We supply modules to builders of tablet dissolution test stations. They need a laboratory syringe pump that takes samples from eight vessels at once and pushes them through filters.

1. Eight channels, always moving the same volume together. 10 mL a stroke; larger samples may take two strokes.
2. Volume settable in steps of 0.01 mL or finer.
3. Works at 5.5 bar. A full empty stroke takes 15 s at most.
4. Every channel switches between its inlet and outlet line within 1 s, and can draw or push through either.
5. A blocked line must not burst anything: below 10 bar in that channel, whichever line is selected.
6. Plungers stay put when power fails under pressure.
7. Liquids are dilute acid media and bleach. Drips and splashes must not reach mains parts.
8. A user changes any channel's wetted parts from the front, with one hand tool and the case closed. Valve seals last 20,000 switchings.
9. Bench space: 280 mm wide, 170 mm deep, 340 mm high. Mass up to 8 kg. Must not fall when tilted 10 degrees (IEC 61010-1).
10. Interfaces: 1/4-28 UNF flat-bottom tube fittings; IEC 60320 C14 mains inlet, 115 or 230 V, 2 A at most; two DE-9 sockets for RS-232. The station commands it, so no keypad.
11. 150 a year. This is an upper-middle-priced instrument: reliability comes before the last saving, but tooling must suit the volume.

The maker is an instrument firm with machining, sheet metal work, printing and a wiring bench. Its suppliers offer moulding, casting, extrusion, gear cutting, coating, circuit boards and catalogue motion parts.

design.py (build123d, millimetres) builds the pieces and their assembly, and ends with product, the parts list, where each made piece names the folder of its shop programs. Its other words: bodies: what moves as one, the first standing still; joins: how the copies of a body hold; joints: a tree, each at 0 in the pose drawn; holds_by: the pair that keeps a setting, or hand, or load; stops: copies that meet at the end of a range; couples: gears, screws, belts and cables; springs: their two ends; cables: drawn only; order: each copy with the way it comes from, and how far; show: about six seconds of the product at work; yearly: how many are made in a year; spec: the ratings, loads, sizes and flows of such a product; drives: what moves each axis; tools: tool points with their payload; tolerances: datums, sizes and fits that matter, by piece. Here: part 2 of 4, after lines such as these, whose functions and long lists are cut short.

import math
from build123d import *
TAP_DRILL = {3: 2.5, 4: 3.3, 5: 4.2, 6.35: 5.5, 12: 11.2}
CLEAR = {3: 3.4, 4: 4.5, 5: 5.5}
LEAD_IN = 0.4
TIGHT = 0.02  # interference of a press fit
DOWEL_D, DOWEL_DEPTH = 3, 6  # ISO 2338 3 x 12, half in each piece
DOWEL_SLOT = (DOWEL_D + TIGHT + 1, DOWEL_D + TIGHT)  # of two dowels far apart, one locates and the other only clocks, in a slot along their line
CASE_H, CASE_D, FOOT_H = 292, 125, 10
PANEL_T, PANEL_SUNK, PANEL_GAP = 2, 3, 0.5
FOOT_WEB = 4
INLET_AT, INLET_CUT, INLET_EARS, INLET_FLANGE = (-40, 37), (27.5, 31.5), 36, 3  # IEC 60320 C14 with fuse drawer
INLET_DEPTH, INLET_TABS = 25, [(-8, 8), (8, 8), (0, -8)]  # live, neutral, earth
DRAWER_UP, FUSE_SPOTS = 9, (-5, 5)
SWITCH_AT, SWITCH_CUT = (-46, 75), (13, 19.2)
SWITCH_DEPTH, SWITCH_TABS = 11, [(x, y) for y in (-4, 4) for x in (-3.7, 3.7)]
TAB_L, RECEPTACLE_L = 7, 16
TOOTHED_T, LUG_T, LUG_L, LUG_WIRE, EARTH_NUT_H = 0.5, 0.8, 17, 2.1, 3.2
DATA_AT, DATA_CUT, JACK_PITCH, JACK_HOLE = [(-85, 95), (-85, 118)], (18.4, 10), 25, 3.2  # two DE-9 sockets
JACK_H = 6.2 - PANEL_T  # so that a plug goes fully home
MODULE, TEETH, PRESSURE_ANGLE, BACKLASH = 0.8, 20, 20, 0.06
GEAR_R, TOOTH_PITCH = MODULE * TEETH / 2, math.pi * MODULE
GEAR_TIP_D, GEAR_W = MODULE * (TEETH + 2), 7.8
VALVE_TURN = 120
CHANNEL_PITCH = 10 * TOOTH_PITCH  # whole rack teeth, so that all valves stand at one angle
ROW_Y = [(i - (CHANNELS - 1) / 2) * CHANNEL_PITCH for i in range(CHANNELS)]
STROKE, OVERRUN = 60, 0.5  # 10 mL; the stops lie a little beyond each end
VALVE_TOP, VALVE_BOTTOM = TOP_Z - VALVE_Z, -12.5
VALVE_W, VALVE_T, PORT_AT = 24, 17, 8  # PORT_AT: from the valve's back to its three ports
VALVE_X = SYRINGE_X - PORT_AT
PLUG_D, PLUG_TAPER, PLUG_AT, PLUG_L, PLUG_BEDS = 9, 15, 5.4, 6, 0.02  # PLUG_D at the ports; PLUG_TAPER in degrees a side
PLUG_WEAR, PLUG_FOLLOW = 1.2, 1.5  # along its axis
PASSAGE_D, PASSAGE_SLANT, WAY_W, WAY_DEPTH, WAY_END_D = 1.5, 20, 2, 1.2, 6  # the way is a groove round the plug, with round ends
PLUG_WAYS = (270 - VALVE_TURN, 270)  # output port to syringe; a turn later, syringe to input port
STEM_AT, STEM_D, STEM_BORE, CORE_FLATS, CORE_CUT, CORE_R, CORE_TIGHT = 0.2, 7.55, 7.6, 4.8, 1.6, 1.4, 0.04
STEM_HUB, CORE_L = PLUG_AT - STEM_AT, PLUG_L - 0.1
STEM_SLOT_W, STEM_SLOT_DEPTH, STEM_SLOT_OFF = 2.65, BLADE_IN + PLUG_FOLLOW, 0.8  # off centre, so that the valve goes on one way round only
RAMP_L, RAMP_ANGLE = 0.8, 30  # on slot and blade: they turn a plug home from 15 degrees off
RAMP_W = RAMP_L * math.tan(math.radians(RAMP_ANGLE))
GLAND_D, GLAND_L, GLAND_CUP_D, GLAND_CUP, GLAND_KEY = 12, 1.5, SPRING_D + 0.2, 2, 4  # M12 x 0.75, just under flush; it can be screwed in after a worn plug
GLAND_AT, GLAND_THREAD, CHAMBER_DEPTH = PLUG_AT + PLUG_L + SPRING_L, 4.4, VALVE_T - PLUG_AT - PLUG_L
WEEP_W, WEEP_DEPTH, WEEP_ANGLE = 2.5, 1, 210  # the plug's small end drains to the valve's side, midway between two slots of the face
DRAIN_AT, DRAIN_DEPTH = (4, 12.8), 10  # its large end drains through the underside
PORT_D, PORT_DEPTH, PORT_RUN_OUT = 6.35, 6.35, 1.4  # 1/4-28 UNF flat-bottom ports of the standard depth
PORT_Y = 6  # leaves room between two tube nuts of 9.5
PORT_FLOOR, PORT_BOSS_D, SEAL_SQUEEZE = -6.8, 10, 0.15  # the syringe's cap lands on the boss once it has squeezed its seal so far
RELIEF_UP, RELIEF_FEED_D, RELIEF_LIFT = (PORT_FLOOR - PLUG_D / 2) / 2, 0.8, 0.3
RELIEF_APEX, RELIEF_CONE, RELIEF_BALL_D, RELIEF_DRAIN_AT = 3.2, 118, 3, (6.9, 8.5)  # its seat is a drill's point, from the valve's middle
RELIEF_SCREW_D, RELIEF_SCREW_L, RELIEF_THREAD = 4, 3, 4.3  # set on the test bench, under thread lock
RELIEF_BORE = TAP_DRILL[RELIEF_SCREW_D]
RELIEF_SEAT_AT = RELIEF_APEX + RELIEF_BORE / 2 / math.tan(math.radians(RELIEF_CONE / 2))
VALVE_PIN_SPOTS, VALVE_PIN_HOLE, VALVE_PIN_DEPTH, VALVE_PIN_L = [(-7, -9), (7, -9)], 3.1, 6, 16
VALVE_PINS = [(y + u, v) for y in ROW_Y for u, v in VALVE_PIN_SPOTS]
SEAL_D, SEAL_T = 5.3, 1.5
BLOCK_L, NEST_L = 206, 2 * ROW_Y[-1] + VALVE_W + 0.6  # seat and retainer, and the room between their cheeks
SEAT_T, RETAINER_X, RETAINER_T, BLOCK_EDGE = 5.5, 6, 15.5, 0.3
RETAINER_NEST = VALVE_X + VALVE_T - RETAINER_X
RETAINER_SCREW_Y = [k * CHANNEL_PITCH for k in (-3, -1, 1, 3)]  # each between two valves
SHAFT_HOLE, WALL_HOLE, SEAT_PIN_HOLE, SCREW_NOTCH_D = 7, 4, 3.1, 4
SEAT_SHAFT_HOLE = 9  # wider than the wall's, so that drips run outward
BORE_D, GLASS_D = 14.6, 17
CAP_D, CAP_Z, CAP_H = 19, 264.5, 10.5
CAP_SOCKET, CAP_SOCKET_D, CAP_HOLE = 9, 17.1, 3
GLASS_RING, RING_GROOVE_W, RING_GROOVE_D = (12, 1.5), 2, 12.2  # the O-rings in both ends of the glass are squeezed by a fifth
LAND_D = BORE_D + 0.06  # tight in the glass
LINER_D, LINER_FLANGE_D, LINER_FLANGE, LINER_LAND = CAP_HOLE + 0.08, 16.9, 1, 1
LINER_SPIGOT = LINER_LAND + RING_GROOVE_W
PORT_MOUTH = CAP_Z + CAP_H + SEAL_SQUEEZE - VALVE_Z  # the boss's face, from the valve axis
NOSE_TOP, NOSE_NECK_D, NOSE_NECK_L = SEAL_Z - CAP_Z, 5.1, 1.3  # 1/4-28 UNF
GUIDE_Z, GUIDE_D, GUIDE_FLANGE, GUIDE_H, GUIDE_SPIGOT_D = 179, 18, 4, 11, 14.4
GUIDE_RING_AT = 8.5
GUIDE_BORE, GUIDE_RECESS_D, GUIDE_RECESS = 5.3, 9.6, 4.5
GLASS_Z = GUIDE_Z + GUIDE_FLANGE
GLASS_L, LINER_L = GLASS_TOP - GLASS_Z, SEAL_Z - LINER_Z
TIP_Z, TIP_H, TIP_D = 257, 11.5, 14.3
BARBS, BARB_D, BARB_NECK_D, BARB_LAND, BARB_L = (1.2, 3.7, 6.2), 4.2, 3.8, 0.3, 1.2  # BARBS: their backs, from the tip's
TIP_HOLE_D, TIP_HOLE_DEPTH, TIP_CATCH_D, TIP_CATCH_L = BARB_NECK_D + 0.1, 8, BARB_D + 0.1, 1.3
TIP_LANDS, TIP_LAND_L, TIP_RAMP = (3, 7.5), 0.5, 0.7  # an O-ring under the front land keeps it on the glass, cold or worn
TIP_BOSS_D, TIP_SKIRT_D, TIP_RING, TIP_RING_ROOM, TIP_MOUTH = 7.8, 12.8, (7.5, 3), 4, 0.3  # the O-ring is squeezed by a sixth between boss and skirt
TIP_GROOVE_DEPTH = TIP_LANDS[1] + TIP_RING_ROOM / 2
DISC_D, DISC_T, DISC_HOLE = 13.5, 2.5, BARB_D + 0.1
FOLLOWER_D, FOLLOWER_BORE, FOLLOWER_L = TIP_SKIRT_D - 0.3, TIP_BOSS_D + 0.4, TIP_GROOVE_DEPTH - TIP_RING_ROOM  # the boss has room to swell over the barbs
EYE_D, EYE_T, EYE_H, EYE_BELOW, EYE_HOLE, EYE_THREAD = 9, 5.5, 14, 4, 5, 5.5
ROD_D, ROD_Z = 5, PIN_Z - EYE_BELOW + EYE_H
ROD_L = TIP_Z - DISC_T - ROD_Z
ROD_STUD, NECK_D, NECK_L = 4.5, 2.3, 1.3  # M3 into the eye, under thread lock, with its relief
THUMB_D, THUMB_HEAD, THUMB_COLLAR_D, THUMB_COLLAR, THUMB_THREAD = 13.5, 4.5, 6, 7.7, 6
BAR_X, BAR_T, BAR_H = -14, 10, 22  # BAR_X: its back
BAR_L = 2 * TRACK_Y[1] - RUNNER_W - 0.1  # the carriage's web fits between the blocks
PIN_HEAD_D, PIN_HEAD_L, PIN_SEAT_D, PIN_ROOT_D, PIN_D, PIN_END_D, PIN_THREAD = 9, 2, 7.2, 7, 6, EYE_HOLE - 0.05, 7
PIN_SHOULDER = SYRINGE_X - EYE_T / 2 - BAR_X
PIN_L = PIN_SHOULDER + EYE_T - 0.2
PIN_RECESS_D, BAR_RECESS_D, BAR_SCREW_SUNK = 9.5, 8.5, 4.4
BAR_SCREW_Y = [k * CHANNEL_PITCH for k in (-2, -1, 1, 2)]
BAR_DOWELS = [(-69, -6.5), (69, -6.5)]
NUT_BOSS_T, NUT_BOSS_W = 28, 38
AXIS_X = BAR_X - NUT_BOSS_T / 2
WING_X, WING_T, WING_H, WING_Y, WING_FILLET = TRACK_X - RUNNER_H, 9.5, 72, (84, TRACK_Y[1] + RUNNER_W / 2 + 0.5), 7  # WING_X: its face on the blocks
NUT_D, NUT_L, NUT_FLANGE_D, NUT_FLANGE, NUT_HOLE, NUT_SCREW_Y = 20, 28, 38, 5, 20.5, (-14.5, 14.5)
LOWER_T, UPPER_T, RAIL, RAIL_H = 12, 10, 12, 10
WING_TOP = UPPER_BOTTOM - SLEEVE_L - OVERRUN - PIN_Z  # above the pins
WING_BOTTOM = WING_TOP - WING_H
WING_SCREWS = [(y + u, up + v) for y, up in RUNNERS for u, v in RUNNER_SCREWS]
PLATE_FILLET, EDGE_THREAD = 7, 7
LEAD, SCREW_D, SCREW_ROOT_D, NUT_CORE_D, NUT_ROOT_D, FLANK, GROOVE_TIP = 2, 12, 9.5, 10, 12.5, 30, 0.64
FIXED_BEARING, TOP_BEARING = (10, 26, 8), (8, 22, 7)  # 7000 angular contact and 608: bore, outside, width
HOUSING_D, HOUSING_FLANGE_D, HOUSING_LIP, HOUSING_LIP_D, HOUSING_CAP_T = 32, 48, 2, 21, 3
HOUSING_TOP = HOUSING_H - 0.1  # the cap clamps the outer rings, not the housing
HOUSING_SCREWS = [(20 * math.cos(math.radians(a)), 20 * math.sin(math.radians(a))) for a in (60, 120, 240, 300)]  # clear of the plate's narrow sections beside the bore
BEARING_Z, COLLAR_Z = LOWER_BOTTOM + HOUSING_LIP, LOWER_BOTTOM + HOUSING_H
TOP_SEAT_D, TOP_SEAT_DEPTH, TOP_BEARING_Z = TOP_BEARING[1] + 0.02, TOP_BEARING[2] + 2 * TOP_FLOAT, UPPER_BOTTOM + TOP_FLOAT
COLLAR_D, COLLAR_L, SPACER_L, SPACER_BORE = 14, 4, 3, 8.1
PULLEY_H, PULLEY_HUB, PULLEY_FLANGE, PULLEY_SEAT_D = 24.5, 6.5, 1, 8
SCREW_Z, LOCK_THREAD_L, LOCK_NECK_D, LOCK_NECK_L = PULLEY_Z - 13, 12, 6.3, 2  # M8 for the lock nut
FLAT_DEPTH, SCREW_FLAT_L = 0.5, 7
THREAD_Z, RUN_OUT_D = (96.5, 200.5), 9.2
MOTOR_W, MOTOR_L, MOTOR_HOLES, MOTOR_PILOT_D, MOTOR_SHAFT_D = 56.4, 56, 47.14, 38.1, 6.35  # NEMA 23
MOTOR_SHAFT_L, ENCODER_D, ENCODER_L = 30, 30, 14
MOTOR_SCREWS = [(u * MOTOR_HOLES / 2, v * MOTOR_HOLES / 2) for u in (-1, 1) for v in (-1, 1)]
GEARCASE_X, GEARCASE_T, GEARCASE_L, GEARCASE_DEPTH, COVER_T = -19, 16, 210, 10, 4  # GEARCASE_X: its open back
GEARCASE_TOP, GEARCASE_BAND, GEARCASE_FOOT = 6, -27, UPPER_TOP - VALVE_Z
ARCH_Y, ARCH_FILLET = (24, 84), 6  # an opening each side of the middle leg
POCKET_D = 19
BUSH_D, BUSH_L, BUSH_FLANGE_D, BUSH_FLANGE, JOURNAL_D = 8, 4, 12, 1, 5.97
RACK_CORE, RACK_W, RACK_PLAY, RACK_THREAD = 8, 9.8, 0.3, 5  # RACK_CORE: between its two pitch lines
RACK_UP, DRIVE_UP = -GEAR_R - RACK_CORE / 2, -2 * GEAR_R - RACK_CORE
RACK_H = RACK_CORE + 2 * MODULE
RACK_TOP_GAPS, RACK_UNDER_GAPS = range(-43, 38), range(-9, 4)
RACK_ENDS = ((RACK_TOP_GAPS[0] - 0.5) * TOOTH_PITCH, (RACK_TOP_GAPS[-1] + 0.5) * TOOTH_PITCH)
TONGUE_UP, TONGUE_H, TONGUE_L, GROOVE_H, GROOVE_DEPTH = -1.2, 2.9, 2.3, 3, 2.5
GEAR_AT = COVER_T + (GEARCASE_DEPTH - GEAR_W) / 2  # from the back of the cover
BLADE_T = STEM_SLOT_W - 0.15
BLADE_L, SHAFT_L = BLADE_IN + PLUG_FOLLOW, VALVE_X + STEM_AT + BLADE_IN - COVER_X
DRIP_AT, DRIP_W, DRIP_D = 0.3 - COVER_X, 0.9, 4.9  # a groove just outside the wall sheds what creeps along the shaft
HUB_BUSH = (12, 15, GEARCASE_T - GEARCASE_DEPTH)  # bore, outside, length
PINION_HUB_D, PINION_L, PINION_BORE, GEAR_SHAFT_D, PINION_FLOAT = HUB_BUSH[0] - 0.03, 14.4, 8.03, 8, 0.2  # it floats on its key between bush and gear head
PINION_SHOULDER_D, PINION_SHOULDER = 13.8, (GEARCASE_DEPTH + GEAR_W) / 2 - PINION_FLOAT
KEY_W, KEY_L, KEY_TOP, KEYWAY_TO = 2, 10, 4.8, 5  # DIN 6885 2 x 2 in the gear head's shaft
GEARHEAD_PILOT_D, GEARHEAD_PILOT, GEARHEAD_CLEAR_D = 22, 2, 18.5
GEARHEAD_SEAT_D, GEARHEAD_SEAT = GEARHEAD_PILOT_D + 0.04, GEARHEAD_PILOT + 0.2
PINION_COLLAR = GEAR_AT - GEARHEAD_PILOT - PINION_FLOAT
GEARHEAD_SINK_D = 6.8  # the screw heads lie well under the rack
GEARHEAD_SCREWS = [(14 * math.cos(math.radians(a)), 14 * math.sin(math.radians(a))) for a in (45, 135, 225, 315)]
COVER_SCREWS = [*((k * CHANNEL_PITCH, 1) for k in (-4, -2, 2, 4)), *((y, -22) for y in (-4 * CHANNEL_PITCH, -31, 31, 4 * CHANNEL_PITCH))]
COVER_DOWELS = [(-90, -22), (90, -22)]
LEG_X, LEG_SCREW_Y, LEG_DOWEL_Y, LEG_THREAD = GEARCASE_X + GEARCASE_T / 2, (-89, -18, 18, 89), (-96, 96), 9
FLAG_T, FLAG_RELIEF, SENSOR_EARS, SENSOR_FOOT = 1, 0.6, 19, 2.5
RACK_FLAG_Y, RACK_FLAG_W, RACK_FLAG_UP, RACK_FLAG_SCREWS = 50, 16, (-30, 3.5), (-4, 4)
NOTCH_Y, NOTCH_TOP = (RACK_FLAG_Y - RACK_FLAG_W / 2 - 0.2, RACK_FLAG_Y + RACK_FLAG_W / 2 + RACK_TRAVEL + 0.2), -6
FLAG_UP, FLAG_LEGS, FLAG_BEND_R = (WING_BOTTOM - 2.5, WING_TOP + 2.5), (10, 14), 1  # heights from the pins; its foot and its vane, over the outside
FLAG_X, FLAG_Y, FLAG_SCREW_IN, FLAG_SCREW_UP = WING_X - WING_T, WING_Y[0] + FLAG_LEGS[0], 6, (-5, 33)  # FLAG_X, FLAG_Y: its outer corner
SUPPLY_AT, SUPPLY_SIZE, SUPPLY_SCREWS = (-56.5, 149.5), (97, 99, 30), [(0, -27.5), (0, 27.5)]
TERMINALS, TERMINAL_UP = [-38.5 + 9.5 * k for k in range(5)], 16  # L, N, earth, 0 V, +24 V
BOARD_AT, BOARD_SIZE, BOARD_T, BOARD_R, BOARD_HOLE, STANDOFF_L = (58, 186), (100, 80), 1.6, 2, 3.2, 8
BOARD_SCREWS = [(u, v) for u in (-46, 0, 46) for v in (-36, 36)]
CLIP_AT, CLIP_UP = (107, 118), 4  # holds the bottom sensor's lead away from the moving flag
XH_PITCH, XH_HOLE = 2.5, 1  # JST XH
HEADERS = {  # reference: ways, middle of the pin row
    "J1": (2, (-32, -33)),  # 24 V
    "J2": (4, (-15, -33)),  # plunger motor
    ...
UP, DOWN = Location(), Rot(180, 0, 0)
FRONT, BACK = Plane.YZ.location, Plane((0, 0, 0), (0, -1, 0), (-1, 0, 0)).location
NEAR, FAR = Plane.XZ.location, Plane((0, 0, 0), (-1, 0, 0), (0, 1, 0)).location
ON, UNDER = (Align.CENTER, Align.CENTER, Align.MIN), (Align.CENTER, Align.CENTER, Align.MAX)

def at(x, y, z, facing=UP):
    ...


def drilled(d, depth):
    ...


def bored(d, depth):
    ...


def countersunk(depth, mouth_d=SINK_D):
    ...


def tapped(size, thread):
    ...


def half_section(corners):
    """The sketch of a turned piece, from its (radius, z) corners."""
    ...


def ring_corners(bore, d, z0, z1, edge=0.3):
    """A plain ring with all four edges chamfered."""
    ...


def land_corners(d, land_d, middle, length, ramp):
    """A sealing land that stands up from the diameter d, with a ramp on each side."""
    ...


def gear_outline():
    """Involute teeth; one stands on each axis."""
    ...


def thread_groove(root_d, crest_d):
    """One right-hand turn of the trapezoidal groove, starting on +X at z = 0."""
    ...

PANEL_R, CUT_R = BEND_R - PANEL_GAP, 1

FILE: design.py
# ================================================================ plunger drive
def screw_profile():
    """(radius, z) up the lead screw: lock thread, pulley seat, fixed journal, collar, thread, top journal."""
    c = LEAD_IN
    neck = SCREW_Z + LOCK_THREAD_L
    seat, journal, top = (PULLEY_SEAT_D - 0.02) / 2, (FIXED_BEARING[0] + 0.01) / 2, (TOP_BEARING[0] + 0.008) / 2
    end, root, slope = TOP_BEARING_Z + TOP_BEARING[2], RUN_OUT_D / 2, (SCREW_D - RUN_OUT_D) / 2
    corners = [(3.2, SCREW_Z), (4, SCREW_Z + 0.8), (4, neck), (LOCK_NECK_D / 2, neck), (LOCK_NECK_D / 2, neck + LOCK_NECK_L), (seat, neck + LOCK_NECK_L),
               (seat, BEARING_Z + c), (journal - c, BEARING_Z + c), (journal, BEARING_Z + 2 * c), (journal, COLLAR_Z),
               (COLLAR_D / 2, COLLAR_Z), (COLLAR_D / 2, COLLAR_Z + COLLAR_L), (root, COLLAR_Z + COLLAR_L), (root, THREAD_Z[0]),
               (SCREW_D / 2, THREAD_Z[0] + slope), (SCREW_D / 2, THREAD_Z[1] - slope), (root, THREAD_Z[1]),
               (root, TOP_BEARING_Z), (top, TOP_BEARING_Z), (top, end - c), (top - c, end)]
    return [(r, z - SCREW_Z) for r, z in corners]


SCREW_FLAT_AT = LOCK_THREAD_L + LOCK_NECK_L


def make_lead_screw():
    profile = screw_profile()
    groove = thread_groove(SCREW_ROOT_D, SCREW_D)
    turns = round((THREAD_Z[1] - THREAD_Z[0]) / LEAD) + 2
    with BuildPart() as screw:
        revolve(half_section([(0, 0), *profile, (0, profile[-1][1])]), Axis.Z)
        with Locations((0, PULLEY_SEAT_D / 2 - FLAT_DEPTH, SCREW_FLAT_AT)):
            Box(PULLEY_SEAT_D, 1, SCREW_FLAT_L, align=(Align.CENTER, Align.MIN, Align.MIN), mode=Mode.SUBTRACT)
        with Locations([(0, 0, THREAD_Z[0] - SCREW_Z + (k - 1) * LEAD) for k in range(turns)]):
            add(groove, mode=Mode.SUBTRACT, clean=False)
    return screw.part


NUT_MOUTH = (NUT_ROOT_D - NUT_CORE_D) / 2 + 0.2


def make_drive_nut():
    groove = thread_groove(NUT_ROOT_D, NUT_CORE_D)
    core, body, rim, seat = NUT_CORE_D / 2, NUT_D / 2, NUT_FLANGE_D / 2, NUT_L - NUT_FLANGE
    with BuildPart() as nut:
        revolve(half_section([(core, NUT_MOUTH), (core + NUT_MOUTH, 0), (body - LEAD_IN, 0), (body, LEAD_IN), (body, seat), (rim, seat),
                              (rim, NUT_L - LEAD_IN), (rim - LEAD_IN, NUT_L), (core + NUT_MOUTH, NUT_L), (core, NUT_L - NUT_MOUTH)]), Axis.Z)
        with Locations([(0, y, NUT_L) for y in NUT_SCREW_Y]):
            drilled(CLEAR[4], NUT_FLANGE)
        with Locations([(0, 0, (k - 0.5) * LEAD) for k in range(NUT_L // LEAD + 1)]):
            add(groove, mode=Mode.SUBTRACT, clean=False)
    return nut.part


HOUSING_SPIGOT_D = HOUSING_D - 0.03


def make_bearing_housing():
    spigot, rim, seat, c = HOUSING_SPIGOT_D / 2, HOUSING_FLANGE_D / 2, FIXED_BEARING[1] / 2, LEAD_IN
    with BuildPart() as housing:
        revolve(half_section([(HOUSING_LIP_D / 2, 0), (spigot - c, 0), (spigot, c), (spigot, LOWER_T), (rim, LOWER_T), (rim, HOUSING_TOP - c), (rim - c, HOUSING_TOP),
                              (seat + c, HOUSING_TOP), (seat, HOUSING_TOP - c), (seat, HOUSING_LIP), (HOUSING_LIP_D / 2, HOUSING_LIP)]), Axis.Z)
        with Locations([(x, y, HOUSING_TOP) for x, y in HOUSING_SCREWS]):
            drilled(CLEAR[4], HOUSING_TOP - LOWER_T)
    return housing.part


def make_bearing_cap():
    with BuildPart() as cap:
        with BuildSketch():
            Circle(HOUSING_FLANGE_D / 2)
            Circle(HOUSING_LIP_D / 2, mode=Mode.SUBTRACT)
            with Locations(HOUSING_SCREWS):
                Circle(CLEAR[4] / 2, mode=Mode.SUBTRACT)
        extrude(amount=HOUSING_CAP_T)
    return cap.part


def make_spacer():
    with BuildPart() as spacer:
        revolve(half_section(ring_corners(SPACER_BORE, COLLAR_D, 0, SPACER_L)), Axis.Z)
    return spacer.part


CARRIAGE_OUTLINE = [(s * y, z) for s, way in ((1, 1), (-1, -1)) for y, z in [(WING_Y[0], -BAR_H / 2), (WING_Y[0], WING_BOTTOM), (WING_Y[1], WING_BOTTOM),
                                                                             (WING_Y[1], WING_TOP), (WING_Y[0], WING_TOP), (WING_Y[0], BAR_H / 2)][::way]]
WING_FACE, WING_BACK = WING_X - AXIS_X, WING_X - WING_T - AXIS_X
BAR_THREAD, NUT_THREAD, FLAG_THREAD = 12, 13, 5.5
CARRIAGE_FLAG_SCREWS = [(FLAG_Y - FLAG_SCREW_IN, up) for up in FLAG_SCREW_UP]


def make_carriage():
    """A web for the nut between two wings for the guide blocks. X runs along the row, Y up from the pins, Z toward the face."""
    front = NUT_BOSS_T / 2
    with BuildPart() as carriage:
        with BuildSketch(Plane.XY.offset(WING_BACK)) as outline:
            Polygon(*CARRIAGE_OUTLINE, align=None)
            fillet(outline.vertices().filter_by(lambda v: abs(abs(v.Y) - BAR_H / 2) < 0.1), WING_FILLET)
        extrude(amount=WING_T)
        with Locations((0, 0, front)):
            Box(BAR_L, BAR_H, front - WING_FACE, align=UNDER)
        Box(NUT_BOSS_W, BAR_H, NUT_BOSS_T)
        with Locations([(y, up, WING_FACE) for y, up in WING_SCREWS]):
            drilled(CLEAR[3], WING_T)
        with Locations(at(0, BAR_H / 2, 0, FAR)):
            bored(NUT_HOLE, BAR_H)
        with Locations([at(y, BAR_H / 2, 0, FAR) for y in NUT_SCREW_Y]):
            tapped(4, NUT_THREAD)
        with Locations([(y, 0, front) for y in BAR_SCREW_Y]):
            tapped(4, BAR_THREAD)
        with Locations([(y, up, front) for y, up in BAR_DOWELS]):
            drilled(DOWEL_D - TIGHT, DOWEL_DEPTH + 1)
        with Locations([at(y, up, WING_BACK, DOWN) for y, up in CARRIAGE_FLAG_SCREWS]):
            tapped(3, FLAG_THREAD)
    return carriage.part


def make_plunger_bar():
    with BuildPart() as bar:
        Box(BAR_L, BAR_H, BAR_T, align=ON)
        with Locations([at(y, 0, 0, DOWN) for y in ROW_Y]):
            drilled(PIN_SEAT_D, BAR_T)
            drilled(PIN_RECESS_D, PIN_HEAD_L)
        with Locations([at(y, up, 0, DOWN) for y, up in BAR_DOWELS]):
            drilled(DOWEL_D + TIGHT, BAR_T)
        with Locations([(y, 0, BAR_T) for y in BAR_SCREW_Y]):
            drilled(CLEAR[4], BAR_T)
            drilled(BAR_RECESS_D, BAR_SCREW_SUNK)
    return bar.part


def pin_profile():
    """Thick as far as the face; the 150 N of a blocked line bend it by 67 MPa."""
    seat, face = (PIN_SEAT_D + 0.03) / 2, -BAR_X
    return [(PIN_HEAD_D / 2, 0), (PIN_HEAD_D / 2, PIN_HEAD_L), (seat, PIN_HEAD_L), (seat, BAR_T - 0.5), (PIN_ROOT_D / 2, BAR_T), (PIN_ROOT_D / 2, face - 1), (PIN_D / 2, face + 0.5),
            (PIN_D / 2, PIN_SHOULDER), (PIN_END_D / 2, PIN_SHOULDER), (PIN_END_D / 2, PIN_L - 0.3), (PIN_END_D / 2 - 0.3, PIN_L)]


def make_plunger_pin():
    with BuildPart() as pin:
        revolve(half_section([(0, 0), *pin_profile(), (0, PIN_L)]), Axis.Z)
        with Locations((0, 0, PIN_L)):
            tapped(3, PIN_THREAD)
    return pin.part


FLAG_R = 1


def make_stroke_flag():
    """An angle whose vane dips into the home sensor with one end and the bottom sensor with the other. Its foot lies on z = 0, along +X."""
    foot, vane = FLAG_LEGS
    with BuildPart() as flag:
        with BuildSketch(Plane.XZ.offset(-FLAG_UP[1])) as section:
            Polygon((0, 0), (foot, 0), (foot, FLAG_T), (FLAG_T, FLAG_T), (FLAG_T, vane), (0, vane), align=None)
            fillet(section.vertices().sort_by_distance((FLAG_T, FLAG_T, 0))[0], FLAG_BEND_R)
            fillet(section.vertices().sort_by_distance((0, 0, 0))[0], FLAG_BEND_R + FLAG_T)
        extrude(amount=FLAG_UP[1] - FLAG_UP[0])
        with Locations([(FLAG_SCREW_IN, up, FLAG_T) for up in FLAG_SCREW_UP]):
            drilled(CLEAR[3], FLAG_T)
    return flag.part


# ================================================================ valve drive
def make_gear_housing():
    """Stands on three legs on the upper plate. X runs along the row, Y up from the valve axes, Z toward the face."""
    with BuildPart() as housing:
        with BuildSketch():
            with Locations((0, GEARCASE_TOP)):
                Rectangle(GEARCASE_L, GEARCASE_TOP - GEARCASE_FOOT, align=(Align.CENTER, Align.MAX))
            with Locations([(s * sum(ARCH_Y) / 2, GEARCASE_BAND) for s in (-1, 1)]):
                RectangleRounded(ARCH_Y[1] - ARCH_Y[0], -GEARCASE_FOOT, ARCH_FILLET, align=(Align.CENTER, Align.MAX), mode=Mode.SUBTRACT)
        extrude(amount=GEARCASE_T)
        with BuildSketch():
            with Locations([(y, 0) for y in ROW_Y] + [(0, DRIVE_UP)]):
                Circle(POCKET_D / 2)
            with Locations((0, RACK_UP)):
                Rectangle(GEARCASE_L, RACK_H + 2 * RACK_PLAY)
        extrude(amount=GEARCASE_DEPTH, mode=Mode.SUBTRACT)
        with Locations((sum(NOTCH_Y) / 2, RACK_UP, 0)):
            Box(NOTCH_Y[1] - NOTCH_Y[0], -GEARCASE_BAND, FLAG_RELIEF, align=(Align.CENTER, Align.MAX, Align.MIN), mode=Mode.SUBTRACT)
        with Locations((0, RACK_UP + TONGUE_UP, GEARCASE_DEPTH)):
            Box(GEARCASE_L, GROOVE_H, GROOVE_DEPTH, align=ON, mode=Mode.SUBTRACT)
        with Locations([at(y, 0, GEARCASE_DEPTH, DOWN) for y in ROW_Y]):
            bored(BUSH_D - TIGHT, GEARCASE_T)
        with Locations(at(0, DRIVE_UP, GEARCASE_DEPTH, DOWN)):
            bored(HUB_BUSH[1] - TIGHT, GEARCASE_T)
        with Locations([(y, up, GEARCASE_T) for y, up in VALVE_PINS + COVER_DOWELS]):
            drilled(DOWEL_D - TIGHT, GEARCASE_T)
        with Locations([(y, 0, GEARCASE_T) for y in RETAINER_SCREW_Y]):
            tapped(3, EDGE_THREAD)
        with Locations([at(y, up, 0, DOWN) for y, up in COVER_SCREWS]):
            tapped(3, EDGE_THREAD)
        with Locations([at(y, GEARCASE_FOOT, GEARCASE_T / 2, NEAR) for y in LEG_SCREW_Y]):
            tapped(4, LEG_THREAD)
        dowel, clocking = (at(y, GEARCASE_FOOT, GEARCASE_T / 2, NEAR) for y in LEG_DOWEL_Y)
        with Locations(dowel):
            drilled(DOWEL_D + TIGHT, DOWEL_DEPTH + 1)
        with BuildSketch(Plane(clocking)):
            SlotOverall(*DOWEL_SLOT)
        extrude(amount=-DOWEL_DEPTH - 1, mode=Mode.SUBTRACT)
    return housing.part


COVER_LOW, COVER_FILLET = DRIVE_UP - 19, 3.5
COVER_OUTLINE = [(-GEARCASE_L / 2, GEARCASE_TOP), (-GEARCASE_L / 2, GEARCASE_BAND), (-ARCH_Y[0], GEARCASE_BAND), (-ARCH_Y[0], COVER_LOW), (ARCH_Y[0], COVER_LOW),
                 (ARCH_Y[0], GEARCASE_BAND), (NOTCH_Y[0], GEARCASE_BAND), (NOTCH_Y[0], NOTCH_TOP), (NOTCH_Y[1], NOTCH_TOP), (NOTCH_Y[1], GEARCASE_BAND),
                 (GEARCASE_L / 2, GEARCASE_BAND), (GEARCASE_L / 2, GEARCASE_TOP)]


def make_gear_cover():
    """Carries the rear bushes and the gear motor; the ends of its notch stop the rack's flag."""
    with BuildPart() as cover:
        with BuildSketch() as outline:
            Polygon(*COVER_OUTLINE, align=None)
            fillet(outline.vertices(), COVER_FILLET)
        extrude(amount=COVER_T)
        with Locations([(y, 0, COVER_T) for y in ROW_Y]):
            bored(BUSH_D - TIGHT, COVER_T)
        with Locations([(y, up, COVER_T) for y, up in COVER_SCREWS]):
            drilled(CLEAR[3], COVER_T)
        with Locations((*COVER_DOWELS[0], COVER_T)):
            drilled(DOWEL_D + TIGHT, COVER_T)
        with BuildSketch():
            with Locations(COVER_DOWELS[1]):
                SlotOverall(*DOWEL_SLOT)
        extrude(amount=COVER_T, mode=Mode.SUBTRACT)
        with Locations([(y, DRIVE_UP + up, COVER_T) for y, up in GEARHEAD_SCREWS]):
            countersunk(COVER_T, GEARHEAD_SINK_D)
        with Locations(at(0, DRIVE_UP, 0, DOWN)):
            drilled(GEARHEAD_CLEAR_D, COVER_T)
            bored(GEARHEAD_SEAT_D, GEARHEAD_SEAT)
    return cover.part


def make_rack():
    """Teeth on top for the valve shafts, a few underneath for the drive pinion, and a tongue that guides it."""
    slope = math.tan(math.radians(PRESSURE_ANGLE))
    gap = TOOTH_PITCH / 2 + BACKLASH
    root, mouth = gap / 2 - 1.25 * MODULE * slope, gap / 2 + MODULE * slope
    length = RACK_ENDS[1] - RACK_ENDS[0]
    with BuildPart() as rack:
        with BuildSketch():
            with Locations((sum(RACK_ENDS) / 2, 0)):
                Rectangle(length, RACK_H)
            with Locations([Pos(k * TOOTH_PITCH, RACK_CORE / 2) for k in RACK_TOP_GAPS] + [Pos(k * TOOTH_PITCH, -RACK_CORE / 2) * Rot(Z=180) for k in RACK_UNDER_GAPS]):
                Polygon((-root, -1.25 * MODULE), (root, -1.25 * MODULE), (mouth, MODULE), (-mouth, MODULE), align=None, mode=Mode.SUBTRACT)
        extrude(amount=RACK_W)
        with Locations((sum(RACK_ENDS) / 2, TONGUE_UP, RACK_W)):
            Box(length, TONGUE_H, TONGUE_L, align=ON)
        with Locations([at(RACK_FLAG_Y + y, 0, 0, DOWN) for y in RACK_FLAG_SCREWS]):
            tapped(3, RACK_THREAD)
    return rack.part


def make_rack_flag():
    with BuildPart() as flag:
        with BuildSketch():
            with Locations((0, RACK_FLAG_UP[0])):
                RectangleRounded(RACK_FLAG_W, RACK_FLAG_UP[1] - RACK_FLAG_UP[0], FLAG_R, align=(Align.CENTER, Align.MIN))
            with Locations([(y, 0) for y in RACK_FLAG_SCREWS]):
                Circle(CLEAR[3] / 2, mode=Mode.SUBTRACT)
        extrude(amount=FLAG_T)
    return flag.part


def make_valve_shaft():
    """The pinion is cut on the shaft, and the blade at its end turns the valve's stem."""
    with BuildPart() as shaft:
        Cylinder(JOURNAL_D / 2, SHAFT_L, align=ON)
        chamfer(shaft.edges().filter_by(GeomType.CIRCLE), LEAD_IN)
        with BuildSketch(Plane.XY.offset(GEAR_AT)):
            add(gear_outline())
        extrude(amount=GEAR_W)
        with BuildSketch(Plane.XY.offset(DRIP_AT)):
            Circle(JOURNAL_D)
            Circle(DRIP_D / 2, mode=Mode.SUBTRACT)
        extrude(amount=DRIP_W, mode=Mode.SUBTRACT)
        for s in (-1, 1):
            flat, root = STEM_SLOT_OFF + s * BLADE_T / 2, SHAFT_L - BLADE_L
            beside = [(flat, root), (flat, SHAFT_L - RAMP_L), (flat - s * RAMP_W, SHAFT_L), (s * JOURNAL_D, SHAFT_L), (s * JOURNAL_D, root)]
            extrude(half_section(beside), JOURNAL_D, both=True, mode=Mode.SUBTRACT)
    return shaft.part


def make_drive_pinion():
    """A collar toward the gear head, the teeth, a shoulder toward the bush and the hub that runs in it."""
    with BuildPart() as pinion:
        with Locations((0, 0, -PINION_COLLAR)):
            Cylinder(PINION_HUB_D / 2, PINION_COLLAR + PINION_L, align=ON)
        chamfer(pinion.edges().sort_by(Axis.Z)[-1], LEAD_IN)
        Cylinder(PINION_SHOULDER_D / 2, PINION_SHOULDER, align=ON)
        extrude(gear_outline(), GEAR_W, dir=(0, 0, 1))
        with Locations((0, 0, PINION_L), at(0, 0, -PINION_COLLAR, DOWN)):
            bored(PINION_BORE, PINION_L)
        Box(KEYWAY_TO, KEY_W, 2 * PINION_L, align=(Align.MIN, Align.CENTER, Align.CENTER), mode=Mode.SUBTRACT)
    return pinion.part


# ================================================================ valves
VALVE_MID = (VALVE_TOP + VALVE_BOTTOM) / 2


def make_valve_seat():
    with BuildPart() as seat:
        with Locations((0, VALVE_MID)):
            Box(BLOCK_L, VALVE_TOP - VALVE_BOTTOM, SEAT_T, align=ON)
        with Locations((0, VALVE_MID, VALVE_X)):
            Box(NEST_L, VALVE_TOP - VALVE_BOTTOM, SEAT_T, align=ON, mode=Mode.SUBTRACT)
        with Locations([(y, 0, VALVE_X) for y in ROW_Y]):
            drilled(SEAT_SHAFT_HOLE, VALVE_X)
        with Locations([(y, up, VALVE_X) for y, up in VALVE_PINS]):
            drilled(SEAT_PIN_HOLE, VALVE_X)
        with Locations([(y, 0, VALVE_X) for y in RETAINER_SCREW_Y]):
            drilled(CLEAR[3], VALVE_X)
    return seat.part


def make_valve_retainer():
    """Its web presses the eight valves onto the seat; its cheeks stop short of the seat's."""
    with BuildPart() as retainer:
        with Locations((0, VALVE_MID)):
            Box(BLOCK_L, VALVE_TOP - VALVE_BOTTOM, RETAINER_T, align=ON)
            chamfer(retainer.edges().group_by(Axis.Z)[-1], BLOCK_EDGE)
            Box(NEST_L, VALVE_TOP - VALVE_BOTTOM, RETAINER_NEST, align=ON, mode=Mode.SUBTRACT)
        with Locations([(y, 0, RETAINER_T) for y in RETAINER_SCREW_Y]):
            drilled(CLEAR[3], RETAINER_T)
    return retainer.part


def seat_r(z):
    """Radius of the plug's seat, z from the valve's back."""
    return PLUG_D / 2 + (z - PORT_AT) * math.tan(math.radians(PLUG_TAPER))


def seat_profile():
    floor, start = VALVE_T - CHAMBER_DEPTH, PORT_AT - (PLUG_D - STEM_BORE) / 2 / math.tan(math.radians(PLUG_TAPER))
    return [(seat_r(floor), floor), (STEM_BORE / 2, start), (STEM_BORE / 2, 0)]


def passage_y(up):
    """How far from the middle an upper passage lies at that height; it meets the seat VALVE_TURN from the syringe's."""
    way = math.radians(VALVE_TURN - 90)
    return PLUG_D / 2 * math.cos(way) + (up - PLUG_D / 2 * math.sin(way)) * math.tan(math.radians(PASSAGE_SLANT))


PASSAGE_TOP, PASSAGE_L = VALVE_TOP - PORT_DEPTH + 0.5, 6.5
SYRINGE_PORT_DEPTH = PORT_FLOOR - PORT_MOUTH

def make_valve_body():
    """Input and output ports on top, the syringe port in a boss below, the relief in one side; the three passages meet the seat 120 degrees apart."""
    with BuildPart() as valve:
        with BuildSketch():
            with Locations((0, VALVE_MID)):
                Rectangle(VALVE_W, VALVE_TOP - VALVE_BOTTOM)
            with GridLocations(CHANNEL_PITCH, 0, 2, 1):
                Circle(SCREW_NOTCH_D / 2, mode=Mode.SUBTRACT)
        extrude(amount=VALVE_T)
        with Locations(at(0, VALVE_BOTTOM, PORT_AT, NEAR)):
            Cylinder(PORT_BOSS_D / 2, VALVE_BOTTOM - PORT_MOUTH, align=ON)
        revolve(half_section([(0, VALVE_T - CHAMBER_DEPTH), *seat_profile(), (0, 0)]), Axis.Z, mode=Mode.SUBTRACT)
        with Locations((0, 0, VALVE_T)):
            drilled(GLAND_D, GLAND_THREAD)
            drilled(TAP_DRILL[GLAND_D], CHAMBER_DEPTH)
        with Locations([at(y, up, 0, DOWN) for y, up in VALVE_PIN_SPOTS]):
            bored(VALVE_PIN_HOLE, VALVE_PIN_DEPTH)
        for s in (-1, 1):
            with Locations(at(s * PORT_Y, VALVE_TOP, PORT_AT, FAR)):
                drilled(PORT_D, PORT_DEPTH - PORT_RUN_OUT)
                drilled(TAP_DRILL[PORT_D], PORT_DEPTH)
            with Locations(at(s * passage_y(PASSAGE_TOP), PASSAGE_TOP, PORT_AT, Rot(Z=-s * PASSAGE_SLANT) * FAR)):
                drilled(PASSAGE_D, PASSAGE_L)
        with Locations(at(0, PORT_MOUTH, PORT_AT, NEAR)):
            drilled(PORT_D, SYRINGE_PORT_DEPTH - PORT_RUN_OUT)
            drilled(TAP_DRILL[PORT_D], SYRINGE_PORT_DEPTH)
            drilled(PASSAGE_D, -PORT_MOUTH)
        with Locations(Rot(Z=WEEP_ANGLE)):
            Box(VALVE_W, WEEP_W, WEEP_DEPTH, align=(Align.MIN, Align.CENTER, Align.MIN), mode=Mode.SUBTRACT)
        with Locations(at(DRAIN_AT[0], VALVE_BOTTOM, DRAIN_AT[1], NEAR)):
            drilled(PASSAGE_D, DRAIN_DEPTH)
        with Locations(at(VALVE_W / 2, RELIEF_UP, PORT_AT, FRONT)):
            drilled(RELIEF_SCREW_D, RELIEF_THREAD)
            drilled(RELIEF_BORE, VALVE_W / 2 - RELIEF_SEAT_AT)
            drilled(RELIEF_FEED_D, VALVE_W / 2)
        with Locations(at(RELIEF_SEAT_AT, RELIEF_UP, PORT_AT, FRONT)):
            Cone(0, RELIEF_BORE / 2, RELIEF_SEAT_AT - RELIEF_APEX, align=UNDER, mode=Mode.SUBTRACT)
        with Locations(at(RELIEF_DRAIN_AT[0], VALVE_BOTTOM, RELIEF_DRAIN_AT[1], NEAR)):
            drilled(PASSAGE_D, RELIEF_UP - VALVE_BOTTOM)
    return valve.part


def core_corners(flats):
    """A square that lacks the corner under the plug's groove, so that the plug goes on its stem one way only."""
    h, turn = flats / 2, math.radians(sum(PLUG_WAYS) / 2 - 45)
    square = [(h, h - CORE_CUT), (h - CORE_CUT, h), (-h, h), (-h, -h), (h, -h)]
    return [(x * math.cos(turn) - y * math.sin(turn), x * math.sin(turn) + y * math.cos(turn)) for x, y in square]


PLUG_R = [seat_r(PLUG_AT + z) + PLUG_BEDS for z in (0, PLUG_L)]
WAY_AT, WAY_R = PORT_AT - PLUG_AT + PLUG_WEAR / 2, PLUG_D / 2 - WAY_DEPTH + WAY_END_D / 2


def make_valve_plug():
    """Its groove joins the syringe to one port at a time, and lies level with them when the plug is half worn"""
    with BuildPart() as plug:
        Cone(*PLUG_R, PLUG_L, align=ON)
        with BuildSketch() as hole:
            Polygon(*core_corners(CORE_FLATS - CORE_TIGHT), align=None)
            fillet(hole.vertices(), CORE_R)
        extrude(amount=PLUG_L, mode=Mode.SUBTRACT)
        with BuildSketch(Plane.XY.offset(WAY_AT)):
            with BuildLine(mode=Mode.PRIVATE) as middle:
                CenterArc((0, 0), WAY_R, PLUG_WAYS[0], VALVE_TURN)
            SlotArc(middle.edge(), WAY_END_D)
        extrude(amount=WAY_W / 2, both=True, mode=Mode.SUBTRACT)
    return plug.part


def make_valve_stem():
    """Runs in the valve's back, takes the blade in its slot, and turns the soft plug over that plug's whole length"""
    left, right = (STEM_SLOT_OFF + s * STEM_SLOT_W / 2 for s in (-1, 1))
    slot = [(left - RAMP_W, 0), (right + RAMP_W, 0), (right, RAMP_L), (right, STEM_SLOT_DEPTH), (left, STEM_SLOT_DEPTH), (left, RAMP_L)]
    with BuildPart() as stem:
        Cylinder(STEM_D / 2, STEM_HUB, align=ON)
        chamfer(stem.edges().sort_by(Axis.Z)[0], 0.3)
        with BuildSketch(Plane.XY.offset(STEM_HUB)) as core:
            Polygon(*core_corners(CORE_FLATS), align=None)
            fillet(core.vertices(), CORE_R)
        extrude(amount=CORE_L)
        chamfer(stem.edges().group_by(Axis.Z)[-1], 0.3)
        extrude(half_section(slot), STEM_D, both=True, mode=Mode.SUBTRACT)
    return stem.part


def gland_profile():
    rim = GLAND_D / 2
    return [(rim - 0.5, -GLAND_CUP), (rim, 0.5 - GLAND_CUP), (rim, GLAND_L)]


def make_valve_gland():
    """Its cup centres and loads the plug's spring; the retainer keeps it from backing out"""
    with BuildPart() as gland:
        revolve(half_section([(0, -GLAND_CUP), *gland_profile(), (0, GLAND_L)]), Axis.Z)
        drilled(GLAND_CUP_D, GLAND_CUP)
        hex_socket(GLAND_KEY, GLAND_L, GLAND_L)
    return gland.part


def make_port_seal():
    with BuildPart() as seal:
        with BuildSketch():
            Circle(SEAL_D / 2)
            Circle(PASSAGE_D / 2, mode=Mode.SUBTRACT)
        extrude(amount=SEAL_T)
    return seal.part


# ================================================================ syringes
def make_syringe_cap():
    """Knurled; bonded on the barrel and screwed into the valve against the port seal, until its shoulder stops it."""
    rim, nose, neck, socket = CAP_D / 2, PORT_D / 2, NOSE_NECK_D / 2, CAP_SOCKET_D / 2
    with BuildPart() as cap:
        revolve(half_section([(CAP_HOLE / 2, CAP_SOCKET), (socket, CAP_SOCKET), (socket, 0.3), (socket + 0.3, 0), (rim - 0.3, 0), (rim, 0.3), (rim, CAP_H - 1), (rim - 1, CAP_H),
                              (neck, CAP_H), (neck, CAP_H + NOSE_NECK_L), (nose, CAP_H + NOSE_NECK_L), (nose, NOSE_TOP - 0.6), (nose - 0.6, NOSE_TOP), (CAP_HOLE / 2, NOSE_TOP)]), Axis.Z)
    return cap.part


def liner_profile():
    land, root, flange, tube, back = LAND_D / 2, RING_GROOVE_D / 2, LINER_FLANGE_D / 2, LINER_D / 2, LINER_SPIGOT + LINER_FLANGE
    return [(land - 0.3, 0), (land, 0.5), (land, LINER_LAND), (root, LINER_LAND), (root, LINER_SPIGOT), (flange, LINER_SPIGOT), (flange, back),
            (tube, back), (tube, LINER_L - 0.2), (tube - 0.2, LINER_L)]


def make_cap_liner():
    """Plugs the glass with a tight land and an O-ring behind it, which keep acid media and bleach off the cap and its bond"""
    with BuildPart() as liner:
        revolve(half_section([(PASSAGE_D / 2, 0), *liner_profile(), (PASSAGE_D / 2, LINER_L)]), Axis.Z)
    return liner.part


def make_rod_guide():
    """Plugs the barrel's open end, where its O-ring holds it."""
    rim, spigot, groove = GUIDE_D / 2, GUIDE_SPIGOT_D / 2, [GUIDE_RING_AT + s * RING_GROOVE_W / 2 for s in (-1, 1)]
    with BuildPart() as guide:
        revolve(half_section([(0, 0), (rim - 0.5, 0), (rim, 0.5), (rim, GUIDE_FLANGE), (spigot, GUIDE_FLANGE), (spigot, groove[0]), (RING_GROOVE_D / 2, groove[0]),
                              (RING_GROOVE_D / 2, groove[1]), (spigot, groove[1]), (spigot, GUIDE_H - 0.5), (spigot - 0.5, GUIDE_H), (0, GUIDE_H)]), Axis.Z)
        with Locations(DOWN):
            drilled(GUIDE_BORE, GUIDE_H)
            drilled(GUIDE_RECESS_D, GUIDE_RECESS)
    return guide.part


def stud_corners(length):
    """(radius, distance from the shoulder) along an M3 stud with its relief."""
    return [(NECK_D / 2, 0), (NECK_D / 2, NECK_L), (1.5, NECK_L), (1.5, length - 0.35), (1.15, length), (0, length)]


BARB_BACKS = [ROD_L + DISC_T + z for z in BARBS]
COLLAR_END, ROD_END = BARB_BACKS[0] - NECK_L, BARB_BACKS[-1] + BARB_L


def make_plunger_rod():
    """A stud for the eye below; a collar for the disc and three barbs for the tip above."""
    neck, crest = BARB_NECK_D / 2, BARB_D / 2
    lower = [(r, -z) for r, z in reversed(stud_corners(ROD_STUD))]
    barbs = [corner for z in BARB_BACKS for corner in ((neck, z), (crest, z), (crest, z + BARB_LAND), (neck, z + BARB_L))]
    with BuildPart() as rod:
        revolve(half_section([*lower, (ROD_D / 2, 0), (ROD_D / 2, ROD_L), (crest, ROD_L), (crest, COLLAR_END), (neck, COLLAR_END), *barbs, (0, ROD_END)]), Axis.Z)
    return rod.part


def make_plunger_eye():
    with BuildPart() as eye:
        Cylinder(EYE_D / 2, EYE_H, align=ON)
        chamfer(eye.edges().filter_by(GeomType.CIRCLE), 0.5)
        Box(EYE_T, EYE_D + 1, EYE_H, align=ON, mode=Mode.INTERSECT)
        with Locations(at(EYE_T / 2, 0, EYE_BELOW, FRONT)):
            drilled(EYE_HOLE, EYE_T)
        with Locations((0, 0, EYE_H)):
            drilled(3, EYE_THREAD)
            drilled(TAP_DRILL[3], EYE_H - EYE_BELOW)
    return eye.part


DISC_TOP = DISC_T + FOLLOWER_L


def disc_profile():
    rim, follower = DISC_D / 2, FOLLOWER_D / 2
    return [(rim - 0.2, 0), (rim, 0.2), (rim, DISC_T), (follower, DISC_T), (follower, DISC_TOP - 0.3), (follower - 0.3, DISC_TOP)]


def make_plunger_disc():
    """Backs the soft tip and keeps its O-ring under the front land."""
    with BuildPart() as disc:
        revolve(half_section([(0, 0), *disc_profile(), (0, DISC_TOP)]), Axis.Z)
        with Locations((0, 0, DISC_TOP)):
            drilled(FOLLOWER_BORE, FOLLOWER_L)
            drilled(DISC_HOLE, DISC_TOP)
    return disc.part


def tip_profile():
    r = TIP_D / 2
    return [(r, 0), *(corner for z in TIP_LANDS for corner in land_corners(TIP_D, LAND_D, z, TIP_LAND_L, TIP_RAMP)), (r, TIP_H - 0.5), (r - 0.5, TIP_H)]


def make_plunger_tip():
    """A deep groove from the back leaves a boss for the rod and a thin skirt, which the O-ring spreads."""
    boss, skirt = TIP_BOSS_D / 2, TIP_SKIRT_D / 2
    groove = [(boss - TIP_MOUTH, 0), (boss, TIP_MOUTH), (boss, TIP_GROOVE_DEPTH), (skirt, TIP_GROOVE_DEPTH), (skirt, TIP_MOUTH), (skirt + TIP_MOUTH, 0)]
    with BuildPart() as tip:
        revolve(half_section([(0, 0), *groove, *tip_profile(), (0, TIP_H)]), Axis.Z)
        with Locations(DOWN):
            bored(TIP_HOLE_D, TIP_HOLE_DEPTH)
        with Locations([at(0, 0, z, DOWN) for z in BARBS]):
            drilled(TIP_CATCH_D, TIP_CATCH_L)
    return tip.part


def make_thumb_screw():
    """Knurled head; its collar clamps the plunger's eye on the pin."""
    stud = [(r, -z) for r, z in reversed(stud_corners(THUMB_THREAD))]
    rim, top = THUMB_D / 2, THUMB_COLLAR + THUMB_HEAD
    with BuildPart() as screw:
        revolve(half_section([*stud, (THUMB_COLLAR_D / 2, 0), (THUMB_COLLAR_D / 2, THUMB_COLLAR), (rim - 0.5, THUMB_COLLAR), (rim, THUMB_COLLAR + 0.5),
                              (rim, top - 0.5), (rim - 0.5, top), (0, top)]), Axis.Z)
    return screw.part


def header_pins(ways, middle=(0, 0)):
    return [(middle[0] + (k - (ways - 1) / 2) * XH_PITCH, middle[1]) for k in range(ways)]


def make_control_board():
    """The bare board"""
    with BuildPart() as board:
        with BuildSketch():
            RectangleRounded(*BOARD_SIZE, BOARD_R)
            with Locations(BOARD_SCREWS):
                Circle(BOARD_HOLE / 2, mode=Mode.SUBTRACT)
            with Locations([pin for ways, middle in HEADERS.values() for pin in header_pins(ways, middle)]):
                Circle(XH_HOLE / 2, mode=Mode.SUBTRACT)
        extrude(amount=BOARD_T)
    return board.part


# ================================================================ bought units
def make_barrel():
    """Precision-bore glass, with a tick for each half millilitre."""
    zero = TIP_Z + TIP_H - GLASS_Z
    with BuildPart() as barrel:
        with BuildSketch():
            Circle(GLASS_D / 2)
            Circle(BORE_D / 2, mode=Mode.SUBTRACT)
        extrude(amount=GLASS_L)
        for k in range(2, 21):
            z, arc = zero - k * STROKE / 20, 30 if k % 2 else 60
            tick = half_section([(GLASS_D / 2 - 0.15, z - 0.15), (GLASS_D, z - 0.15), (GLASS_D, z + 0.15), (GLASS_D / 2 - 0.15, z + 0.15)])
            revolve(Rot(Z=-10 - arc) * tick, Axis.Z, arc, mode=Mode.SUBTRACT)
    return barrel.part


def make_o_ring(bore, cord):
    with BuildPart() as ring:
        Torus((bore + cord) / 2, cord / 2)
    return ring.part


def make_foot():
    with BuildPart() as foot:
        Cone(8.5, 11, FOOT_H, align=ON)
        fillet(foot.edges().sort_by(Axis.Z)[0], 1)
        with Locations(DOWN):
            drilled(CLEAR[3], FOOT_H)
            drilled(8, FOOT_H - FOOT_WEB)
    return foot.part


def tabs(spots, z):
    """4.8 x 0.8 blades for push-on receptacles."""
    with Locations([(x, y, z) for x, y in spots]):
        Box(4.8, 0.8, TAB_L, align=UNDER)


def make_inlet():
    with BuildPart() as inlet:
        with BuildSketch() as flange:
            Polygon((-22.6, 0), (-13, -17.8), (13, -17.8), (22.6, 0), (13, 17.8), (-13, 17.8), align=None)
            fillet(flange.vertices(), 4.5)
        extrude(amount=INLET_FLANGE)
        chamfer(inlet.edges().group_by(Axis.Z)[-1], 0.5)
        with BuildSketch():
            RectangleRounded(INLET_CUT[0] - 0.5, INLET_CUT[1] - 0.5, CUT_R)
        extrude(amount=-INLET_DEPTH)
        with BuildSketch(Plane.XY.offset(INLET_FLANGE)):
            Polygon((-12.2, 2), (-12.2, -9.5), (-7.2, -14.3), (7.2, -14.3), (12.2, -9.5), (12.2, 2), align=None)
        extrude(amount=-17, mode=Mode.SUBTRACT)
        for x, y, length in ((-7, -4, 12), (7, -4, 12), (0, -8, 15)):
            with Locations((x, y, INLET_FLANGE - 17)):
                Box(2, 4, length, align=ON)
        with Locations((0, DRAWER_UP, INLET_FLANGE)):
            Box(22.2, 11.2, 25, align=UNDER, mode=Mode.SUBTRACT)
        with Locations([(s * INLET_EARS / 2, 0, INLET_FLANGE) for s in (-1, 1)]):
            countersunk(INLET_FLANGE)
        tabs(INLET_TABS, -INLET_DEPTH)
    return inlet.part


def make_fuse_drawer():
    with BuildPart() as drawer:
        Box(22, 11, 25, align=UNDER)
        with Locations([at(x, 0, -25, DOWN) for x in FUSE_SPOTS]):
            drilled(5.2, 20)
        with Locations((0, -5.5, 0)):
            Box(6, 2.4, 1.5, align=UNDER, mode=Mode.SUBTRACT)
    return drawer.part


def make_fuse():
    with BuildPart() as fuse:
        Cylinder(2.4, 20, align=ON)
        with Locations((0, 0, 0), (0, 0, 15)):
            Cylinder(2.6, 5, align=ON)
    return fuse.part


ROCKER_TILT = 11


def make_switch():
    with BuildPart() as switch:
        with BuildSketch():
            RectangleRounded(15, 21, 0.8)
        extrude(amount=2)
        Box(SWITCH_CUT[0] - 0.1, SWITCH_CUT[1] - 0.1, SWITCH_DEPTH, align=UNDER)
        with Locations([(0, s * SWITCH_CUT[1] / 2, -PANEL_T) for s in (-1, 1)]):
            Box(5, 1, 1.5, align=UNDER)
        with Locations((0, 0, 2)):
            Box(10.6, 16.6, 7, align=UNDER, mode=Mode.SUBTRACT)
        with Locations(FRONT):
            Cylinder(1.05, 12, mode=Mode.SUBTRACT)
        tabs(SWITCH_TABS, -SWITCH_DEPTH)
    return switch.part


def make_rocker():
    """Level about its pivot; it is fitted tilted to "on"."""
    with BuildPart() as rocker:
        with BuildSketch(Plane.YZ):
            with BuildLine():
                ThreePointArc((-7, 4), (0, 3), (7, 4))
                RadiusArc((7, 4), (7.8, -2), math.hypot(7, 4))
                Line((7.8, -2), (-7.8, -2))
                RadiusArc((-7.8, -2), (-7, 4), math.hypot(7, 4))
            make_face()
        extrude(amount=5.2, both=True)
        with Locations(FRONT):
            Cylinder(1, 11.8)
    return rocker.part


def make_receptacle():
    with BuildPart() as sleeve:
        Box(7, 3.6, RECEPTACLE_L, align=UNDER)
        chamfer(sleeve.edges().filter_by(Axis.Z), 0.8)
        Box(4.8, 0.8 - TIGHT, TAB_L - 1, align=UNDER, mode=Mode.SUBTRACT)
        with Locations((0, 0, 1 - TAB_L)):
            drilled(2.5, RECEPTACLE_L)
    return sleeve.part


def make_ring_terminal():
    with BuildPart() as terminal:
        with BuildSketch():
            Circle(4)
            Rectangle(10, 4, align=(Align.MIN, Align.CENTER))
            Circle(2.15, mode=Mode.SUBTRACT)
        extrude(amount=LUG_T)
        with Locations(at(LUG_L, 0, LUG_WIRE, FRONT)):
            Cylinder(2, 9, align=UNDER)
    return terminal.part


def make_data_socket():
    with BuildPart() as socket:
        with BuildSketch():
            RectangleRounded(31, 12.5, 1)
            with GridLocations(JACK_PITCH, 0, 2, 1):
                Circle(1.5, mode=Mode.SUBTRACT)
        extrude(amount=-4)
        with BuildSketch() as shell:
            Trapezoid(17.2, 7.9, 80, rotation=180)
            fillet(shell.vertices(), 2)
        extrude(amount=6)
        with Locations((0, 0, -4)):
            Box(19, 10.5, 6, align=UNDER)
        with Locations([(2.77 * (k - (n - 1) / 2), y, 6) for n, y in ((5, 1.42), (4, -1.42)) for k in range(n)]):
            drilled(1.1, 5)
    return socket.part


def make_jack_screw():
    with BuildPart() as screw:
        with BuildSketch():
            RegularPolygon(2.5, 6, major_radius=False)
        extrude(amount=JACK_H)
        Cylinder(1.5, 6, align=UNDER)
        with Locations((0, 0, JACK_H)):
            drilled(2.8, JACK_H - 0.8)
    return screw.part


TERMINAL_BLOCK, TERMINAL_BLOCK_AT = (49, 14, 14), (TERMINALS[2], 7 - SUPPLY_SIZE[1] / 2, 8)


def make_supply():
    w, h, t = SUPPLY_SIZE
    with BuildPart() as supply:
        Box(w, h, t, align=ON)
        with Locations((0, -h / 2, 8)):
            Box(w - 2, 28, t, align=ON, mode=Mode.SUBTRACT)
        with Locations(TERMINAL_BLOCK_AT):
            Box(*TERMINAL_BLOCK, align=ON)
        with Locations([(x, -h / 2 + 6, TERMINAL_UP + 2) for x in TERMINALS]):
            Box(8, 12, 4, align=ON, mode=Mode.SUBTRACT)
            Cylinder(3, 2, align=ON)
        with Locations((0, 7, t)):
            with GridLocations(9, 24, 9, 3):
                Box(4, 18, 1, align=UNDER, mode=Mode.SUBTRACT)
        with Locations([at(x, y, 0, DOWN) for x, y in SUPPLY_SCREWS]):
            drilled(3, 5)
    return supply.part


def make_terminal_cover():
    """The supply's own; it clips over the ends of the terminal block, and the leads come in under it. z = 0 is the block's foot."""
    w, h, t = TERMINAL_BLOCK
    with BuildPart() as cover:
        with Locations((0, 0, t + 1)):
            Box(w + 2, h, 7, align=UNDER)
        Box(w, h, t, align=ON, mode=Mode.SUBTRACT)
    return cover.part


def make_header(ways):
    length = (ways - 1) * XH_PITCH + 4.9
    with BuildPart() as header:
        with Locations((0, -0.5, 0)):
            Box(length, 5.75, 7, align=ON)
        with Locations((0, -0.5, 2)):
            Box(length - 1.6, 4.15, 5, align=ON, mode=Mode.SUBTRACT)
        with Locations([(x, 2, 2) for x in (-length / 2 + 2, length / 2 - 2)]):
            Box(1, 1, 5, align=ON, mode=Mode.SUBTRACT)
        with Locations(header_pins(ways)):
            Box(0.64, 0.64, 3.4, align=UNDER)
    return header.part


PLUG_UP, PLUG_H = 2, 7.8  # the plug in its header


def make_plug(ways):
    """Two ribs key it to the header."""
    length = (ways - 1) * XH_PITCH + 4.9
    with BuildPart() as plug:
        with Locations((0, -0.5, 0)):
            Box(length - 1.6, 4.15 + TIGHT, PLUG_H, align=ON)
        with Locations([(x, 1.9, 0) for x in (-length / 2 + 2, length / 2 - 2)]):
            Box(0.9, 0.9, PLUG_H, align=ON)
    return plug.part


def make_lead_clip():
    with BuildPart() as clip:
        Box(9, 16, 1.5, align=ON)
        with Locations(at(0, 0, CLIP_UP, NEAR)):
            Cylinder(2.8, 6)
            Cylinder(1.5, 6, mode=Mode.SUBTRACT)
        with Locations((0, 0, CLIP_UP)):
            Box(1.8, 6, CLIP_UP, align=ON, mode=Mode.SUBTRACT)
    return clip.part


def make_sensor():
    with BuildPart() as sensor:
        with BuildSketch():
            SlotOverall(24.6, 6.4)
            with GridLocations(SENSOR_EARS, 0, 2, 1):
                Circle(1.6, mode=Mode.SUBTRACT)
        extrude(amount=SENSOR_FOOT)
        Box(12.2, 6.4, 10.8, align=ON)
        with Locations((0, 0, 2.8)):
            Box(3.2, 6.4, 8, align=ON, mode=Mode.SUBTRACT)
    return sensor.part


def make_plunger_motor():
    """Its face is z = 0, with the shaft end below and the encoder on top."""
    with BuildPart() as motor:
        with BuildSketch():
            RectangleRounded(MOTOR_W, MOTOR_W, 5)
        extrude(amount=5)
        with BuildSketch():
            Rectangle(MOTOR_W, MOTOR_W)
            with Locations([(x * 1.1, y * 1.1) for x, y in MOTOR_SCREWS]):
                Circle(8, mode=Mode.SUBTRACT)
        extrude(amount=MOTOR_L)
        Cylinder(MOTOR_PILOT_D / 2, 1.6, align=UNDER)
        with Locations((0, 0, MOTOR_L)):
            Cylinder(ENCODER_D / 2, ENCODER_L, align=ON)
        with Locations([(x, y, 5) for x, y in MOTOR_SCREWS]):
            drilled(4, 5)
        with Locations(at(0, 0, -1.6, DOWN)):
            drilled(MOTOR_SHAFT_D + 0.1, 21.6)
        with Locations((0, MOTOR_W / 2, MOTOR_L - 6)):
            Box(12, 6, 8)
    return motor.part


def make_motor_shaft(d, length, keyed=False):
    """A motor's shaft with its flat, or a gear head's with its key; z = 0 is the motor's face."""
    with BuildPart() as shaft:
        with Locations((0, 0, -20)):
            Cylinder(d / 2, length + 20, align=ON)
        chamfer(shaft.edges().sort_by(Axis.Z)[-1], LEAD_IN)
        if keyed:
            with Locations((0, 0, length - 2)):
                Box(KEY_TOP, KEY_W - 0.01, KEY_L, align=(Align.MIN, Align.CENTER, Align.MAX))
        else:
            with Locations((0, d - FLAT_DEPTH, length)):
                Box(d, d, 15, align=UNDER, mode=Mode.SUBTRACT)
    return shaft.part


GEARHEAD_L, VALVE_MOTOR_L, VALVE_MOTOR_W = 35, 34, 42  # NEMA 17


def make_valve_motor():
    with BuildPart() as motor:
        Cylinder(18, GEARHEAD_L, align=UNDER)
        Cylinder(GEARHEAD_PILOT_D / 2, GEARHEAD_PILOT, align=ON)
        with BuildSketch(Plane.XY.offset(-GEARHEAD_L)) as frame:
            Rectangle(VALVE_MOTOR_W, VALVE_MOTOR_W)
            chamfer(frame.vertices(), 4)
        extrude(amount=-VALVE_MOTOR_L)
        with Locations((VALVE_MOTOR_W / 2, 0, 6 - GEARHEAD_L - VALVE_MOTOR_L)):
            Box(6, 12, 8)
        with Locations(GEARHEAD_SCREWS):
            drilled(3, 7)
        with Locations((0, 0, GEARHEAD_PILOT)):
            drilled(GEAR_SHAFT_D + 0.1, GEARHEAD_PILOT + 20)
    return motor.part
